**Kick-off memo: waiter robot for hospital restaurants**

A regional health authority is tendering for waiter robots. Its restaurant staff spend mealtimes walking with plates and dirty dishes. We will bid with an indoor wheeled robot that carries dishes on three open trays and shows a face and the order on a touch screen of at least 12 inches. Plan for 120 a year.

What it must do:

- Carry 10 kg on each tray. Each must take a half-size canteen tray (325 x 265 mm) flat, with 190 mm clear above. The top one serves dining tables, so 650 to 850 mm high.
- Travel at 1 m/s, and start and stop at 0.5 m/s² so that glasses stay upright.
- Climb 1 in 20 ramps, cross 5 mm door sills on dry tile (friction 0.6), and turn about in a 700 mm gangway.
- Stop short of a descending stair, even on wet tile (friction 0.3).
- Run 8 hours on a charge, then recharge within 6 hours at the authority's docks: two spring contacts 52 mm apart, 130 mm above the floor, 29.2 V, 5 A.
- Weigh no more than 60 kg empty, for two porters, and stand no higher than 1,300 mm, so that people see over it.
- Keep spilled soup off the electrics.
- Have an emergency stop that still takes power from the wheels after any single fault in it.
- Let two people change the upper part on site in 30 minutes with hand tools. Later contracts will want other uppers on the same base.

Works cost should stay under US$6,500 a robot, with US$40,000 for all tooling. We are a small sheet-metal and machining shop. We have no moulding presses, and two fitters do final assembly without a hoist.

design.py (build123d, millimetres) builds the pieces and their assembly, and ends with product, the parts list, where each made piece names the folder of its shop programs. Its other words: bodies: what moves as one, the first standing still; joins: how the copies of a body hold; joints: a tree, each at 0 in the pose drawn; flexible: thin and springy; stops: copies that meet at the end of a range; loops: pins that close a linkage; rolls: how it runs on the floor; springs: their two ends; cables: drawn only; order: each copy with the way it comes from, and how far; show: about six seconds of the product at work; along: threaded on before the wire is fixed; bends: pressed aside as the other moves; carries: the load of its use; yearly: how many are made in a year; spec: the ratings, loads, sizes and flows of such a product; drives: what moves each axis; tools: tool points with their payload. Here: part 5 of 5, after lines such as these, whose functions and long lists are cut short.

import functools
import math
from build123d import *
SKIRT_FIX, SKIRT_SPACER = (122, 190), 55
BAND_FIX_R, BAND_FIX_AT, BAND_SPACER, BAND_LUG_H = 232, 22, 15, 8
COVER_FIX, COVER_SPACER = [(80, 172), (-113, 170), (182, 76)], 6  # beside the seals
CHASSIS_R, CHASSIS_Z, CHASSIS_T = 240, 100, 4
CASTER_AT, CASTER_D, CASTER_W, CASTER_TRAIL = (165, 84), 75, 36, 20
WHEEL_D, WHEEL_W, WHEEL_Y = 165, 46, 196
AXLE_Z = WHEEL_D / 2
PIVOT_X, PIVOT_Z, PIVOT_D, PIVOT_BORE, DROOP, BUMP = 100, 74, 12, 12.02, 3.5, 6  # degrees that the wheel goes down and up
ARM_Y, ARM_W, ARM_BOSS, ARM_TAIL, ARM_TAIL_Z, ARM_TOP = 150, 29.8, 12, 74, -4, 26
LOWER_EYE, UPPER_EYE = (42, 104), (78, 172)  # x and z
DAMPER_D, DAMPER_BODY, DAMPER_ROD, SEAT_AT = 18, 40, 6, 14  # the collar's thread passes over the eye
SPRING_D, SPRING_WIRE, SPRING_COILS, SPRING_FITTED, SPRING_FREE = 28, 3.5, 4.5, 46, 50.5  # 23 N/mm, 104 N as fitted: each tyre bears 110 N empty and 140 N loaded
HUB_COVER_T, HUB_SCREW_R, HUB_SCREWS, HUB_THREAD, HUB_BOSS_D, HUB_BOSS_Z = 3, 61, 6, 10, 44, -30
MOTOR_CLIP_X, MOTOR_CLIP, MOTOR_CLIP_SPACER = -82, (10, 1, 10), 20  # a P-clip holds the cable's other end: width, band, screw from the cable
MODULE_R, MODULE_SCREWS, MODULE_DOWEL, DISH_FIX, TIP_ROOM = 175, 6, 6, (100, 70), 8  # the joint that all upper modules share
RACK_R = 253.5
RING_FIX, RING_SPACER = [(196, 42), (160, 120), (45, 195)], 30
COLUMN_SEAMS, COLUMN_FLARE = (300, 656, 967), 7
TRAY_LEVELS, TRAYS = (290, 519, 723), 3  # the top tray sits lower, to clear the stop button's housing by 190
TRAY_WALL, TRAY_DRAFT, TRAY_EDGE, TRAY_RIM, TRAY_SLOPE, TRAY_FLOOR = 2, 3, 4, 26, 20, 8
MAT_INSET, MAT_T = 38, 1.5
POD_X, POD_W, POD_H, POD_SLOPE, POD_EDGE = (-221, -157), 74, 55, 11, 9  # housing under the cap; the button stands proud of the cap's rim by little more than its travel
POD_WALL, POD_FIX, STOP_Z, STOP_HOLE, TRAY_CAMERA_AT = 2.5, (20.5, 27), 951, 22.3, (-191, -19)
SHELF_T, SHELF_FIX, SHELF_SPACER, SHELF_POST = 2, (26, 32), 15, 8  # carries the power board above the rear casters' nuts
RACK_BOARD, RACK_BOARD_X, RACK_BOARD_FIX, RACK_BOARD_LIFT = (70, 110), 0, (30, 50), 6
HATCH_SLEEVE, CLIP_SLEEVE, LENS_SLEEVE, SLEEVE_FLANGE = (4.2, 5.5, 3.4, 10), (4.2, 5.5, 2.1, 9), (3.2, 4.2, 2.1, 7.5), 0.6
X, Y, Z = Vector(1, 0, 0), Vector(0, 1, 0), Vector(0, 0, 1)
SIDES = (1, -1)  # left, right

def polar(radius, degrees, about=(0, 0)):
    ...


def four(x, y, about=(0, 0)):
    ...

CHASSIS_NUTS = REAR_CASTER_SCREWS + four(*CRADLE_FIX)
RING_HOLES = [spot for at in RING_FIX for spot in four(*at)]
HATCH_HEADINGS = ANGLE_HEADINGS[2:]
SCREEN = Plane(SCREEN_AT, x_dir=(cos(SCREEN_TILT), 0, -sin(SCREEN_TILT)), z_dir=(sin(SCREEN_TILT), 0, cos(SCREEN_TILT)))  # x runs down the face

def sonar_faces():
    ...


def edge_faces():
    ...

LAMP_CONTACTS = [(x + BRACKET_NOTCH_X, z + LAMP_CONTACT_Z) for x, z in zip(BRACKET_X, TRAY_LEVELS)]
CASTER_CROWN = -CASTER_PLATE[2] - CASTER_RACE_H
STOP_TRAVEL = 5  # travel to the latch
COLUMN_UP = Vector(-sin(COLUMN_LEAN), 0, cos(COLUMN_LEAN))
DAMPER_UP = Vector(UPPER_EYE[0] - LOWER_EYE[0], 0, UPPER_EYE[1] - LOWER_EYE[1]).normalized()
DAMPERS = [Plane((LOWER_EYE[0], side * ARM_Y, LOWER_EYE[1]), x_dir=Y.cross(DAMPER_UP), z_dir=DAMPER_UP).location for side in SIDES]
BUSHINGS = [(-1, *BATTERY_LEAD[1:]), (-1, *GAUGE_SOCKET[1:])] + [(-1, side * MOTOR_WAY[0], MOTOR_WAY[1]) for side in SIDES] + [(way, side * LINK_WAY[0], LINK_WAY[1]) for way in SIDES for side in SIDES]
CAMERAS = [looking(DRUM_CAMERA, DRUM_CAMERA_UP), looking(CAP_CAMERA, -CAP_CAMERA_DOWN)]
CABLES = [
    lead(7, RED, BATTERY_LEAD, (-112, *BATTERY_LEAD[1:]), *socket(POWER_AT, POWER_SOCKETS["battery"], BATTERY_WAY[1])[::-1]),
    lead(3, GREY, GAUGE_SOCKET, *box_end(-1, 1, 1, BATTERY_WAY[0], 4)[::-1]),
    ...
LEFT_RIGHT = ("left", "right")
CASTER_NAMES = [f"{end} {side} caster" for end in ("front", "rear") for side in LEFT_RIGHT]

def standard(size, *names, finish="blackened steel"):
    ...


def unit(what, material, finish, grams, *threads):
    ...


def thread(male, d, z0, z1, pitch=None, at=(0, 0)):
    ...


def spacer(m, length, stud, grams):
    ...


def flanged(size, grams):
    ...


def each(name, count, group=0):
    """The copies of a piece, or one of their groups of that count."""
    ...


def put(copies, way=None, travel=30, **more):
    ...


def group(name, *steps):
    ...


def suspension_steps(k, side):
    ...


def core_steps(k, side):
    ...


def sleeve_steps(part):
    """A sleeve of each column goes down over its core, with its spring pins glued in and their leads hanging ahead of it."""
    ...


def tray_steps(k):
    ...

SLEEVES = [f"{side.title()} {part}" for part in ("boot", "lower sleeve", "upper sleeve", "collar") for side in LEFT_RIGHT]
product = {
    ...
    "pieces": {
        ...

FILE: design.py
        "Axle grommet": unit("sealing cable grommet, hole 8, cable 6, EPDM", "rubber EPDM", "black rubber", 0.4),
        "Lead potting": unit("two-part polyurethane potting resin", "TPU", "black rubber", 0.8),
        "Cable clip": unit("nylon P-clip for 6 mm cable, 10 wide, M4", "PA6", "black plastic", 0.6),
        **{f"{side.title()} liner plug": unit(f"slit sealing insert, hole 11, for {what}, EPDM", "rubber EPDM", "black rubber", 0.7) for side, what in zip(LEFT_RIGHT, ("cables of 4 and 3.5", "a cable of 5"))},
        "Lid washer": unit("nylon spacer washer 4.3 x 9 x 2", "PA6", "black plastic", 0.1),
        "Hatch sleeve": flanged(HATCH_SLEEVE, 0.6),
        "Clip sleeve": flanged(CLIP_SLEEVE, 0.4),
        "Lens sleeve": flanged(LENS_SLEEVE, 0.3),
        "Cable liner": unit("nylon conduit tube 12 x 11", "PA6", "black plastic", 1.2),
        "Contact sleeve": unit("round spacer M4 x 3, bore 4.3, outside 7, brass", "brass", "nickel", 0.6),
        "Bracket washer": unit("thick washer DIN 7349, 5.3 x 15 x 2", "zinc steel", "zinc steel", 2.5),
        "Ring terminal": unit("crimp ring terminal M4 for 1.5 mm2", "copper", "tin", 1),
        "Rivet nut": unit("blind rivet nut M5, flat head, sheet 0.5-3, steel", "zinc steel", "zinc steel", 2, thread(False, 5, -6.5, -12)),
        "Tray nut": unit("bonding collar M4 x 20, disc 14", "stainless steel 304", "stainless steel", 6, thread(False, 4, 0, 12)),
        "Cap nut": unit("bonding collar M4 x 42, disc 14", "stainless steel 304", "stainless steel", 13, thread(False, 4, 0, 12)),
        "Skirt spacer": spacer(4, SKIRT_SPACER, 6, 19),
        "Cover spacer": spacer(3, COVER_SPACER, 5, 1),
        "Band spacer": spacer(4, BAND_SPACER, 6, 5),
        "Shelf spacer": spacer(4, SHELF_SPACER, 6, 5),
        "Cable clip spacer": spacer(4, MOTOR_CLIP_SPACER, 6, 7),
        "Ring spacer": spacer(4, RING_SPACER, 5, 10),
        "Rack board spacer": spacer(3, RACK_BOARD_LIFT, 5, 1),
        **standard("CLINCH M6", "Chassis nut", "Deck nut", finish="zinc steel"),
        **standard("CLINCH M5", "Stand nut", finish="zinc steel"),
        **standard("CLINCH M4", "Strap nut", "Box nut", finish="zinc steel"),
        **standard("STANDOFF M3x16", "Board post", finish="zinc steel"),
        **standard("STANDOFF M3x8", "Shelf post", finish="zinc steel"),
        **standard("STANDOFF M3x12", "Media post"),
        **standard("INSERT M4x8", "Shell insert", "Hood insert", "Housing insert", finish="brass"),
        **standard("INSERT M3x4", "Screen insert", finish="brass"),
        **standard("ISO2338 4x12", "Post dowel", finish="steel"),
        **standard("ISO2338 6x10", "Module dowel", finish="steel"),
        **standard("ISO4026 M3x5", "Collar screw"),
        **standard("ISO7040 M6", "Droop stop nut", "Dive buffer nut", finish="zinc steel"),
        **standard("ISO7040 M5", "Eye nut", finish="zinc steel"),
        **standard("ISO4032 M4", "Contact nut", finish="nickel"),
        **standard("ISO10642 M3x6", "Screen screw"),
        **standard("ISO10642 M4x16", "Contact screw", finish="nickel"),
        **standard("ISO10642 M5x30", "Bracket screw"),
        **standard("ISO10642 M6x16", "Foot screw"),
        **standard("ISO10642 M8x20", "Top plate screw"),
        **standard("ISO4762 M5x12", "Clevis screw"),
        **standard("ISO4762 M6x12", "Fork screw", "Module screw"),
        **standard("ISO4762 M6x25", "Clamp screw"),
        **standard("ISO4762 M6x35", "Tail screw"),
        **standard("ISO4762 M8x20", "Post screw"),
        **standard("ISO7380 M3x6", "Cover screw", "Board screw", "Rack board screw", "Media screw", "Speaker screw", "Lens screw"),
        **standard("ISO7380 M3x8", "Lidar screw", "Camera screw"),
        **standard("ISO7380 M4x6", "Strap screw"),
        **standard("ISO7380 M4x8", "Box screw", "Service screw", "Panel screw", "Hatch screw", "Dish screw", "Shelf screw", "Clip screw", "Cable clip screw"),
        **standard("ISO7380 M4x10", "Shell screw", "Skirt screw", "Tray screw"),
        **standard("ISO7380 M4x12", "Hub screw", "Ring cover screw", "Cap screw", "Hood screw", "Housing screw"),
        **standard("ISO7380 M4x16", "Band screw"),
        **standard("ISO7380 M5x12", "Plug screw", "Frame screw", "Stand screw"),
        **standard("ISO7380 M6x8", "Front caster screw"),
        **standard("ISO7380 M6x12", "Caster screw", "Cradle screw", "Deck screw"),
        **standard("ISO7380 M6x16", "Stop post screw"),
        **standard("ISO7380 M6x20", "Head screw"),
    },
    "bodies": {
        "chassis": ["Chassis plate-1"],
        **{f"{side} arm": [f"{name}-{k + 1}" for name in ("Swing arm", "Caster bracket", "Axle clamp", "Eye screw", "Eye nut", "Axle", "Key", "Lead sleeve", "Axle grommet", "Lead potting", "Stator carrier",
                                                         "Stator core", "Stator winding", "Hall pad", "Hall board", "Encoder", "Cover bearing inner ring", "Shell bearing inner ring")]
           + each("Pivot bush", 2, k) + each("Clamp screw", 4, k) + each("Hall sensor", 3, k) + each("Tail screw", 2, k) + [f"Caster plate-{k + 1}"] + each("Front caster screw", 4, k) for k, side in enumerate(LEFT_RIGHT)},
        **{f"{side} wheel": [f"{name}-{k + 1}" for name in ("Hub shell", "Hub cover", "Magnet ring", "Tyre", "Encoder magnet", "Cover bearing outer ring", "Shell bearing outer ring")] + each("Hub screw", HUB_SCREWS, k)
           for k, side in enumerate(LEFT_RIGHT)},
        **{f"{side} damper": [f"Damper body-{k + 1}", f"Preload collar-{k + 1}", f"Collar screw-{k + 1}", f"Spring-{k + 1}"] for k, side in enumerate(LEFT_RIGHT)},
        **{f"{side} damper rod": [f"Damper rod-{k + 1}"] for k, side in enumerate(LEFT_RIGHT)},
        **{f"{name} fork": [f"Caster fork-{k + 1}"] for k, name in enumerate(CASTER_NAMES)},
        **{f"{name} wheel": [f"Caster wheel-{k + 1}"] for k, name in enumerate(CASTER_NAMES)},
        "stop button": ["Stop button head-1"],
    },
    # Screws in tapped metal get medium thread locker, which is not listed as a join
    # None is used beside acrylic or ABS, which it cracks: those screws have a dry nylon patch. Hatch and clip screws take 1 Nm and lens screws 0.5 Nm, all of it on their sleeves
    "joins": [
        *[[wall, "Chassis plate-1", "weld"] for wall in each("Cross wall", 2) + each("Side wall", 2) + each("Skirt bow", 2)],  # MIG fillets, stitched
        *[[side, cross, "weld"] for side in each("Side wall", 2) for cross in each("Cross wall", 2)],
        *[[copy, "Chassis plate-1", "press"] for copy in each("Chassis nut", len(CHASSIS_NUTS)) + each("Board post", 4)],
        *[[post, "Board shelf-1", "press"] for post in each("Shelf post", 6)],
        *[[nut, f"Cross wall-{k + 1}", "press"] for k in range(2) for nut in each("Deck nut", 2, k) + each("Box nut", 4, k)],
        *[[f"Snap bushing-{k + 1}", "Cross wall-1" if way > 0 else "Cross wall-2", "snap"] for k, (way, _, _) in enumerate(BUSHINGS)],
        *[[bush, f"Swing arm-{k + 1}", "press"] for k in range(2) for bush in each("Pivot bush", 2, k)],
        *[[f"{a}-{n}", f"{b}-{n}", how] for n in (1, 2) for a, b, how in (
            ("Key", "Axle", "press"), ("Lead sleeve", "Axle", "glue"), ("Axle grommet", "Axle", "press"), ("Lead potting", "Axle", "glue"),
            ("Stator carrier", "Axle", "press"), ("Stator core", "Stator carrier", "glue"), ("Encoder", "Axle", "glue"),
            ("Hall pad", "Stator winding", "glue"), ("Hall board", "Hall pad", "glue"), ("Cover bearing outer ring", "Hub cover", "press"), ("Shell bearing outer ring", "Hub shell", "press"),
            ("Magnet ring", "Hub shell", "glue"), ("Encoder magnet", "Hub shell", "glue"), ("Tyre", "Hub shell", "press"))],  # the tyre is stretched on
        *[[sensor, f"Hall board-{k + 1}", "solder"] for k in range(2) for sensor in each("Hall sensor", 3, k)],
        *[[nut, "Battery cradle-1", "press"] for nut in each("Strap nut", 2)],
        ["Battery pad-1", "Battery cradle-1", "glue"],
        ["Main switch-1", "Service panel-1", "snap"],
        *[[f"Post dowel-{n}", f"Post-{n}", "press"] for n in range(1, 5)],
        *[[f"Cable liner-{n}", f"Post-{n + 2}", "glue"] for n in (1, 2)],
        *[[gasket, "Deck-1", "glue"] for gasket in each("Post gasket", 4) + ["Hood gasket-1"]],  # self-adhesive
        ["Lidar gasket-1", "Lidar-1", "glue"],
        *[[sensor, "Sensor band-1", "glue"] for sensor in each("Sonar", 2) + each("Edge sensor", 2)],
        *[[f"Shell insert-{k + 1}", f"{piece}-1", "press"] for k, piece in enumerate(2 * ["Left pillar", "Right pillar"])],
        *[[bracket, "Front panel-1", "glue"] for bracket in each("Panel bracket", 2)],
        ["Front panel-1", "Sensor band-1", "glue"],
        *[["Pane gasket-1", copy, "glue"] for copy in ("Sensor band-1", "Camera pane-1")],
        *[[dowel, "Top plate-1", "press"] for dowel in each("Module dowel", 2)],
        ["Ring lamp-1", "Adapter-1", "glue"],
        *[[copy, "Ring cover-1", "glue"] for copy in ["Lid gasket-1"] + each("Column gasket", 2) + each("Lid washer", len(RING_HOLES))],
        *[[f"{side.title()} liner plug-1", f"Cable liner-{k + 1}", "press"] for k, side in enumerate(LEFT_RIGHT)],
        *[["Light ring-1", clip, "glue"] for clip in each("Ring clip", 4)],
        *[[nut, f"{side.title()} core-1", "crimp"] for k, side in enumerate(LEFT_RIGHT) for nut in each("Rivet nut", 6, k)],
        *[[plug, f"{side.title()} core-1", "glue"] for k, side in enumerate(LEFT_RIGHT) for plug in each("Core plug", 2, k)],  # epoxy fills the play
        *[[each("Bracket washer", 2, 2 * k + s)[end if side > 0 else 1 - end], each("Rivet nut", 2, TRAYS * s + k)[end], "glue"] for k in range(TRAYS) for s, side in enumerate(SIDES) for end in (0, 1)],  # a dab, until the screw is in
        *[[copy, f"{piece}-{k + 1}", "glue"] for k in range(TRAYS) for name, count, piece in (("Tray nut", 4, "Tray"), ("Tray lamp", 2, "Tray frame"), ("Lamp pad", 2, "Tray frame")) for copy in each(name, count, k)],
        *[[f"Lamp contact-{2 * k + s + 1}", f"{SLEEVES[(2 if z < COLUMN_SEAMS[1] else 4) + s]}-1", "glue"] for k, (_, z) in enumerate(LAMP_CONTACTS) for s in (0, 1)],
        *[[f"Tray mat-{k + 1}", f"Tray-{k + 1}", "rests"] for k in range(TRAYS)],
        *[[nut, "Cap shell-1", "glue"] for nut in each("Cap nut", 4)],
        *[[copy, f"{piece}-1", "press"] for name, count, piece in (("Hood insert", 2, "Cap hood"), ("Housing insert", 4, "Stop housing"), ("Screen insert", 4, "Screen housing"),
                                                                    ("Media post", 4, "Cap plate"), ("Stand nut", 2, "Screen stand")) for copy in each(name, count)],
        ["Front ridge-1", "Screen housing-1", "glue"],  # it lifts off with the screen
        ["Rear ridge-1", "Cap shell-1", "glue"],
        ["Tray camera-1", "Stop housing-1", "glue"],
        *[["Display gasket-1", copy, "glue"] for copy in ("Screen housing-1", "Display-1")],
    ],
    "joints": [
        *[joint for name, side in zip(LEFT_RIGHT, SIDES) for joint in (
            {"name": f"{name} suspension", "type": "hinge", "on": "chassis", "moves": f"{name} arm", "at": [PIVOT_X, side * ARM_Y, PIVOT_Z], "axis": [0, 1, 0], "range": [-DROOP, BUMP]},
            {"name": f"{name} wheel", "type": "hinge", "on": f"{name} arm", "moves": f"{name} wheel", "at": [0, side * WHEEL_Y, AXLE_Z], "axis": [0, 1, 0]},
            {"name": f"{name} damper eye", "type": "hinge", "on": "chassis", "moves": f"{name} damper", "at": [UPPER_EYE[0], side * ARM_Y, UPPER_EYE[1]], "axis": [0, 1, 0]},
            {"name": f"{name} damper stroke", "type": "slide", "on": f"{name} damper", "moves": f"{name} damper rod", "at": [LOWER_EYE[0], side * ARM_Y, LOWER_EYE[1]], "axis": list(DAMPER_UP), "range": [-8, 8]})],
        *[joint for name, (x, y), on in zip(CASTER_NAMES, four(*CASTER_AT), ("left arm", "right arm", "chassis", "chassis")) for joint in (
            {"name": f"{name} swivel", "type": "hinge", "on": on, "moves": f"{name} fork", "at": [x, y, CHASSIS_Z + CASTER_CROWN], "axis": [0, 0, 1]},
            {"name": f"{name} roll", "type": "hinge", "on": f"{name} fork", "moves": f"{name} wheel", "at": [x - CASTER_TRAIL, y, CASTER_D / 2], "axis": [0, 1, 0]})],
        {"name": "stop button", "type": "slide", "on": "chassis", "moves": "stop button", "at": [POD_X[0] - 10, 0, STOP_Z], "axis": [1, 0, 0], "range": [0, STOP_TRAVEL]},
    ],
    "loops": [{"between": [f"{name} damper rod", f"{name} arm"], "at": [LOWER_EYE[0], side * ARM_Y, LOWER_EYE[1]], "axis": [0, 1, 0]} for name, side in zip(LEFT_RIGHT, SIDES)],
    "stops": [{"joint": f"{name} suspension", "at": angle, "between": [f"Swing arm-{k + 1}", f"{stop} stop-{k + 1}"]} for k, name in enumerate(LEFT_RIGHT) for angle, stop in ((BUMP, "Bump"), (-DROOP, "Droop"))],
    "bends": [[f"Dive buffer-{n}", f"Swing arm-{n}"] for n in (1, 2)],
    "springs": [{"copy": f"Spring-{k + 1}", "from": [f"{name} damper rod", list((DAMPERS[k] * Pos(0, 0, SEAT_AT)).position)], "to": [f"{name} damper", list((DAMPERS[k] * Pos(0, 0, SEAT_AT + SPRING_FITTED)).position)]}
                for k, name in enumerate(LEFT_RIGHT)],
    "drives": [{"joint": f"{name} wheel", "by": [f"Stator core-{k + 1}", f"Magnet ring-{k + 1}"], "rated": 4.5, "peak": 12, "speed": 900, "brake": False} for k, name in enumerate(LEFT_RIGHT)],
    "rolls": {"along": [1, 0, 0], "wheels": [[f"{name} wheel", f"Tyre-{k + 1}"] for k, name in enumerate(LEFT_RIGHT)] + [[f"{name} roll", f"Caster wheel-{k + 1}"] for k, name in enumerate(CASTER_NAMES)]},
    "tools": [{"on": f"Tray-{k + 1}", "at": [0, 0, z + TRAY_FLOOR + MAT_T], "payload_kg": 10} for k, z in enumerate(TRAY_LEVELS)],
    "carries": [{"on": [tray], "newtons": 100} for tray in each("Tray", TRAYS)],

    # Drive, 25.6 V: pack > 25 A fuse > two relays in series on the power board > servo drive (22 A peak) > each hub motor (11 A peak), with its Hall and encoder lines, through the axle.
    # At a start the first relay charges the drive through 47 ohm, then the second closes; the control board reads the drive's voltage at each step, and doesn't start if a contact has welded.
    # A 5 A fuse and the main switch feed the two converters only; both relays' coils hang on the base rail, so they drop when the switch is off.
    # Charge, 29.2 V, 5 A: dock contacts and socket, each through its own blocking diodes > 10 A fuse > pack; neither is live unless a charger feeds that one. The control board reads both and doesn't drive on the cord.
    # Base rail, 12 V, 3 A, from a converter on the power board: navigation computer, control board, the servo drive's logic, and through a 0.5 A fuse the relays' coils.
    # Sensor rail, 5 V, 0.5 A, from the control board: two sonars, two edge and two cliff sensors, whose outputs are divided to 3.3 V. Lidar and drum camera take 5 V from the computer's USB sockets.
    # Rack rail, 12 V, 3 A, from a second converter, up the left rear post: the rack board switches the ring lamp and, through spring pins, the tray lamps, and feeds the media board (display, speakers, cap and tray cameras).
    # Stop: each closed contact of the button feeds one relay's coil and one enable input of the drive, through the rack board and the left rear post; the control board reads both and keeps the relays open until a new start.
    # Gauge: the pack's BMS counts charge through its own shunt and sends state of charge, current, cell voltages, temperature and a warning before cut-off; the robot takes no new order under 20% and docks.
    # Data: one CAN bus from the control board through the servo drive's two sockets to the pack's BMS, terminated at both ends; a serial line from computer to control board;
    # Ethernet from the computer up the right rear post and column to the media board.
    "cables": CABLES,
    # The harness is laid and plugged in as each board and unit goes in, before its cover; it has no steps of its own
    # The rack is built aside and goes on whole. To change it, take out the lowest tray and the ring lid, pull three plugs and undo the six module screws
    "order": [
        group("walls", put("Cross wall-2"), put(each("Side wall", 2), X, 20), put("Cross wall-1", X, 20)),
        put("Chassis plate-1"), put("@walls", Z, 20), put("Skirt bow-1", X, 20), put("Skirt bow-2", -X, 20),
        put(each("Chassis nut", len(CHASSIS_NUTS)), Z, 10), put(each("Board post", 4), -Z, 20), put(each("Deck nut", 4), -Z, 10), put(each("Box nut", 4, 0), -X, 10), put(each("Box nut", 4, 1), X, 10),
        *[put(f"Snap bushing-{k + 1}", X * way, 15) for k, (way, _, _) in enumerate(BUSHINGS)],
        put(each("Pivot fork", 2), -Z, 40), put(each("Fork screw", 8), Z, 20), put(each("Droop stop", 2) + each("Dive buffer", 2), -Z, 25), put(each("Droop stop nut", 2) + each("Dive buffer nut", 2), Z, 15),
        *[step for k, side in enumerate(SIDES) for step in suspension_steps(k, side)],
        put("Navigation computer-1", path=[[6, 0, 0], [0, 0, 6.5], [150, 0, 0]]), put(each("Box screw", 4, 0), X, 15), put("Servo drive-1", -X, 150), put(each("Box screw", 4, 1), -X, 15),
        group("shelf", put("Board shelf-1"), put(each("Shelf post", 6), -Z, 15)), put(each("Shelf spacer", 4), Z, 15), put("@shelf", Z, 90), put(each("Shelf screw", 4), Z, 15),
        put(["Power board-1", "Control board-1"], Z, 90), put(each("Board screw", 10), Z, 15), put(each("Cliff sensor", 2), -Z, 30), put("Antenna-1", Z, 20),
        group("service", put("Service panel-1"), put(each("Dock contact", 2), -X, 20), put(each("Contact screw", 2), -X, 25), put(each("Contact sleeve", 2), X, 15), put(each("Ring terminal", 2), X, 15), put(each("Contact nut", 2), X, 15),
              put(["Main switch-1", "Charge socket-1"], -X, 35), put("Socket nut-1", X, 20)),
        put("@service", Z, 90), put(each("Service screw", 2), Z, 15),
        *[put(f"Panel bracket-{k + 3}", (*polar(1, heading), 0), 30) for k, heading in enumerate(HATCH_HEADINGS)], put(each("Panel screw", 6)[2:], -Z, 20),
        group("battery", put("Battery cradle-1"), put(each("Strap nut", 2), -Z, 10), put("Battery pad-1", Z, 60), put("Battery-1", Z, 60), put("Battery strap-1", Z, 120), put(each("Strap screw", 2), Z, 15)),
        put("@battery", -Z, 140), put(each("Cradle screw", 4), -Z, 20),
        *[group(f"post {n}", put(f"Post-{n}"), put(f"Post dowel-{n}", -Z, 15)) for n in range(1, 5)],
        group("deck", put("Deck-1"), *[put(f"@post {n}", Z, 15) for n in range(1, 5)], put(each("Post screw", 4), -Z, 30), put(each("Cable liner", 2), Z, 70), put("Lidar-1", Z, 15), put(each("Lidar screw", 3), Z, 15),
              put(each("Post gasket", 4) + ["Lidar gasket-1", "Hood gasket-1"], Z, 70), put(each("Cover spacer", 6), Z, 15), put(each("Band spacer", 2), -Z, 15), put(each("Stop post", 2), -Z, 15), put(each("Stop post screw", 2), Z, 25), put(each("Bump stop", 2), -Z, 25)),
        put("@deck", Z, 100), put(each("Deck screw", 4), Z, 20),
        *[step for k, side in enumerate(SIDES) for step in (
            group(f"pillar {k + 1}", put(f"{LEFT_RIGHT[k].title()} pillar-1"), put([f"Shell insert-{k + 1}", f"Shell insert-{k + 3}"], Z, 15)), put(f"@pillar {k + 1}", Y * side, 50))],
        put(each("Shell screw", 4), Z, 20),
        put(each("Skirt spacer", 4), -Z, 20), put("Skirt-1", -Z, 100), put(each("Skirt screw", 4), -Z, 20),  # in service it passes the casters when they are turned inward
        *[put([f"Caster {part}-{n}" for part in ("plate", "fork", "wheel")], -Z, 70) for n in range(1, 5)], put(each("Front caster screw", 8) + each("Caster screw", 8), -Z, 20),
        put("Drum cover-1", Z, 80), put(each("Cover screw", 6), Z, 15),
        group("top", put("Top plate-1"), put(each("Module dowel", 2), Z, 15), put("Ring dish-1", -Z, 20), put(each("Dish screw", 4), -Z, 15)),
        put("@top", Z, 30), put(each("Top plate screw", 4), Z, 30),
        group("front", put("Sensor band-1"), *[put(f"Sonar-{k + 1}", floor.z_dir, 40) for k, floor in enumerate(sonar_faces())], *[put(f"Edge sensor-{k + 1}", eye.z_dir, 40) for k, eye in enumerate(edge_faces())],
              put("Depth camera-1", CAMERAS[0].z_dir, 50), put(each("Camera screw", 2, 0), -CAMERAS[0].z_dir, 15), put("Pane gasket-1", CAMERAS[0].z_dir, 30), put("Camera pane-1", CAMERAS[0].z_dir, 30),
              put("Front panel-1", -Z, 50), put(each("Panel bracket", 2), -X, 40)),
        put("@front", X, 180), put(each("Panel screw", 2), -Z, 70), put(each("Band screw", 2), -Z, 140),
        put("Rear panel-1", -X, 240), *[put(f"Hatch {part}-{k + 1}", (*polar(1, heading), 0), 15) for k, heading in enumerate(HATCH_HEADINGS) for part in ("sleeve", "screw")],
        *[core_steps(k, side) for k, side in enumerate(SIDES)],
        group("pod", put("Stop housing-1"), put(each("Housing insert", 4), Z, 15), put("Tray camera-1", path=[[0, 0, 6], [0, 20, 0], [0, 0, 55]]), put(["Stop button body-1", "Stop button head-1"], -X, 25),
              put("Stop button nut-1", path=[[15, 0, 0], [0, 0, 50]]), put("Stop button contacts-1", Z, 60)),
        group("hood", put("Cap hood-1"), put(each("Hood insert", 2), -Z, 15), put("Depth camera-2", CAMERAS[1].z_dir, 50), put(each("Camera screw", 2, 1), -CAMERAS[1].z_dir, 15)),
        group("cap", put("Cap plate-1"), put(each("Media post", 4), -Z, 15), put("Media board-1", Z, 15), put(each("Media screw", 4), Z, 15), put(each("Speaker", 2), Z, 15), put(each("Speaker screw", 8), Z, 15),
              put("@pod", -Z, 20), put(each("Housing screw", 4), Z, 20), put("@hood", Z, 20), put(each("Hood screw", 2), -Z, 20)),
        group("cap lid", put("Cap shell-1"), put(each("Cap nut", 4), -Z, 60)),
        group("stand", put("Screen stand-1"), put(each("Stand nut", 2), Z, 10)),
        group("screen", put("Screen housing-1"), put(each("Screen insert", 4), SCREEN.z_dir, 20), put("@stand", SCREEN.x_dir, 240), put(each("Screen screw", 4), SCREEN.z_dir, 20),
              put("Display gasket-1", SCREEN.z_dir, 20), put("Display-1", SCREEN.z_dir, 20), put("Front ridge-1", Z, 30)),
        group("ring cover", put("Ring cover-1"), put(each("Column gasket", 2), -Z, 15), put(["Lid gasket-1", *each("Lid washer", len(RING_HOLES))], Z, 10)),
        group("rack", put("Adapter-1"), put("Ring lamp-1", Z, 10), put(each("Ring clip", 4), Z, 15), put(each("Clip sleeve", 4), Z, 10), put(each("Clip screw", 4), Z, 15), put("Light ring-1", Z, 30),
              put(each("Ring spacer", len(RING_HOLES)) + each("Rack board spacer", 4), Z, 15),
              put("Rack board-1", Z, 15), put(each("Rack board screw", 4), Z, 15), put("@core 1", Z, 15), put("@core 2", Z, 15), put(each("Foot screw", 6), -Z, 25),
              put("@ring cover", COLUMN_UP, 730), *[step for part in range(4) for step in sleeve_steps(part)],
              put("@cap", Z, 70), put(each("Head screw", 6), Z, 25), put("@cap lid", Z, 60), put(each("Cap screw", 4), -Z, 20),
              put("@screen", Z, 70), put(each("Stand screw", 2), -Z, 20), put("Rear ridge-1", -X + Z / 4, 120), *tray_steps(2), *tray_steps(1)),
        put("@rack", Z, 50), put(each("Module screw", MODULE_SCREWS), Z, 60), put(["Left liner plug-1", "Right liner plug-1"], Z, 10),
        put("Ring lid-1", path=[[0, 0, 4], [480, 0, 0]]), put(each("Ring cover screw", len(RING_HOLES)), Z, 20),
        *tray_steps(0),
    ],
    "show": [
        {"light": True, "seconds": 0.5},
        {"move": {"roll": 700}, "seconds": 2},
        {"move": {f"{name} swivel": 180 for name in CASTER_NAMES}, "seconds": 1},
        {"move": {"roll": 0}, "seconds": 2},
    ],
    "spec": {"grams": 51000, "size": [None, 2 * RACK_R, 1165], "volts": 25.6, "watts": 60, "run_hours": 8},
}
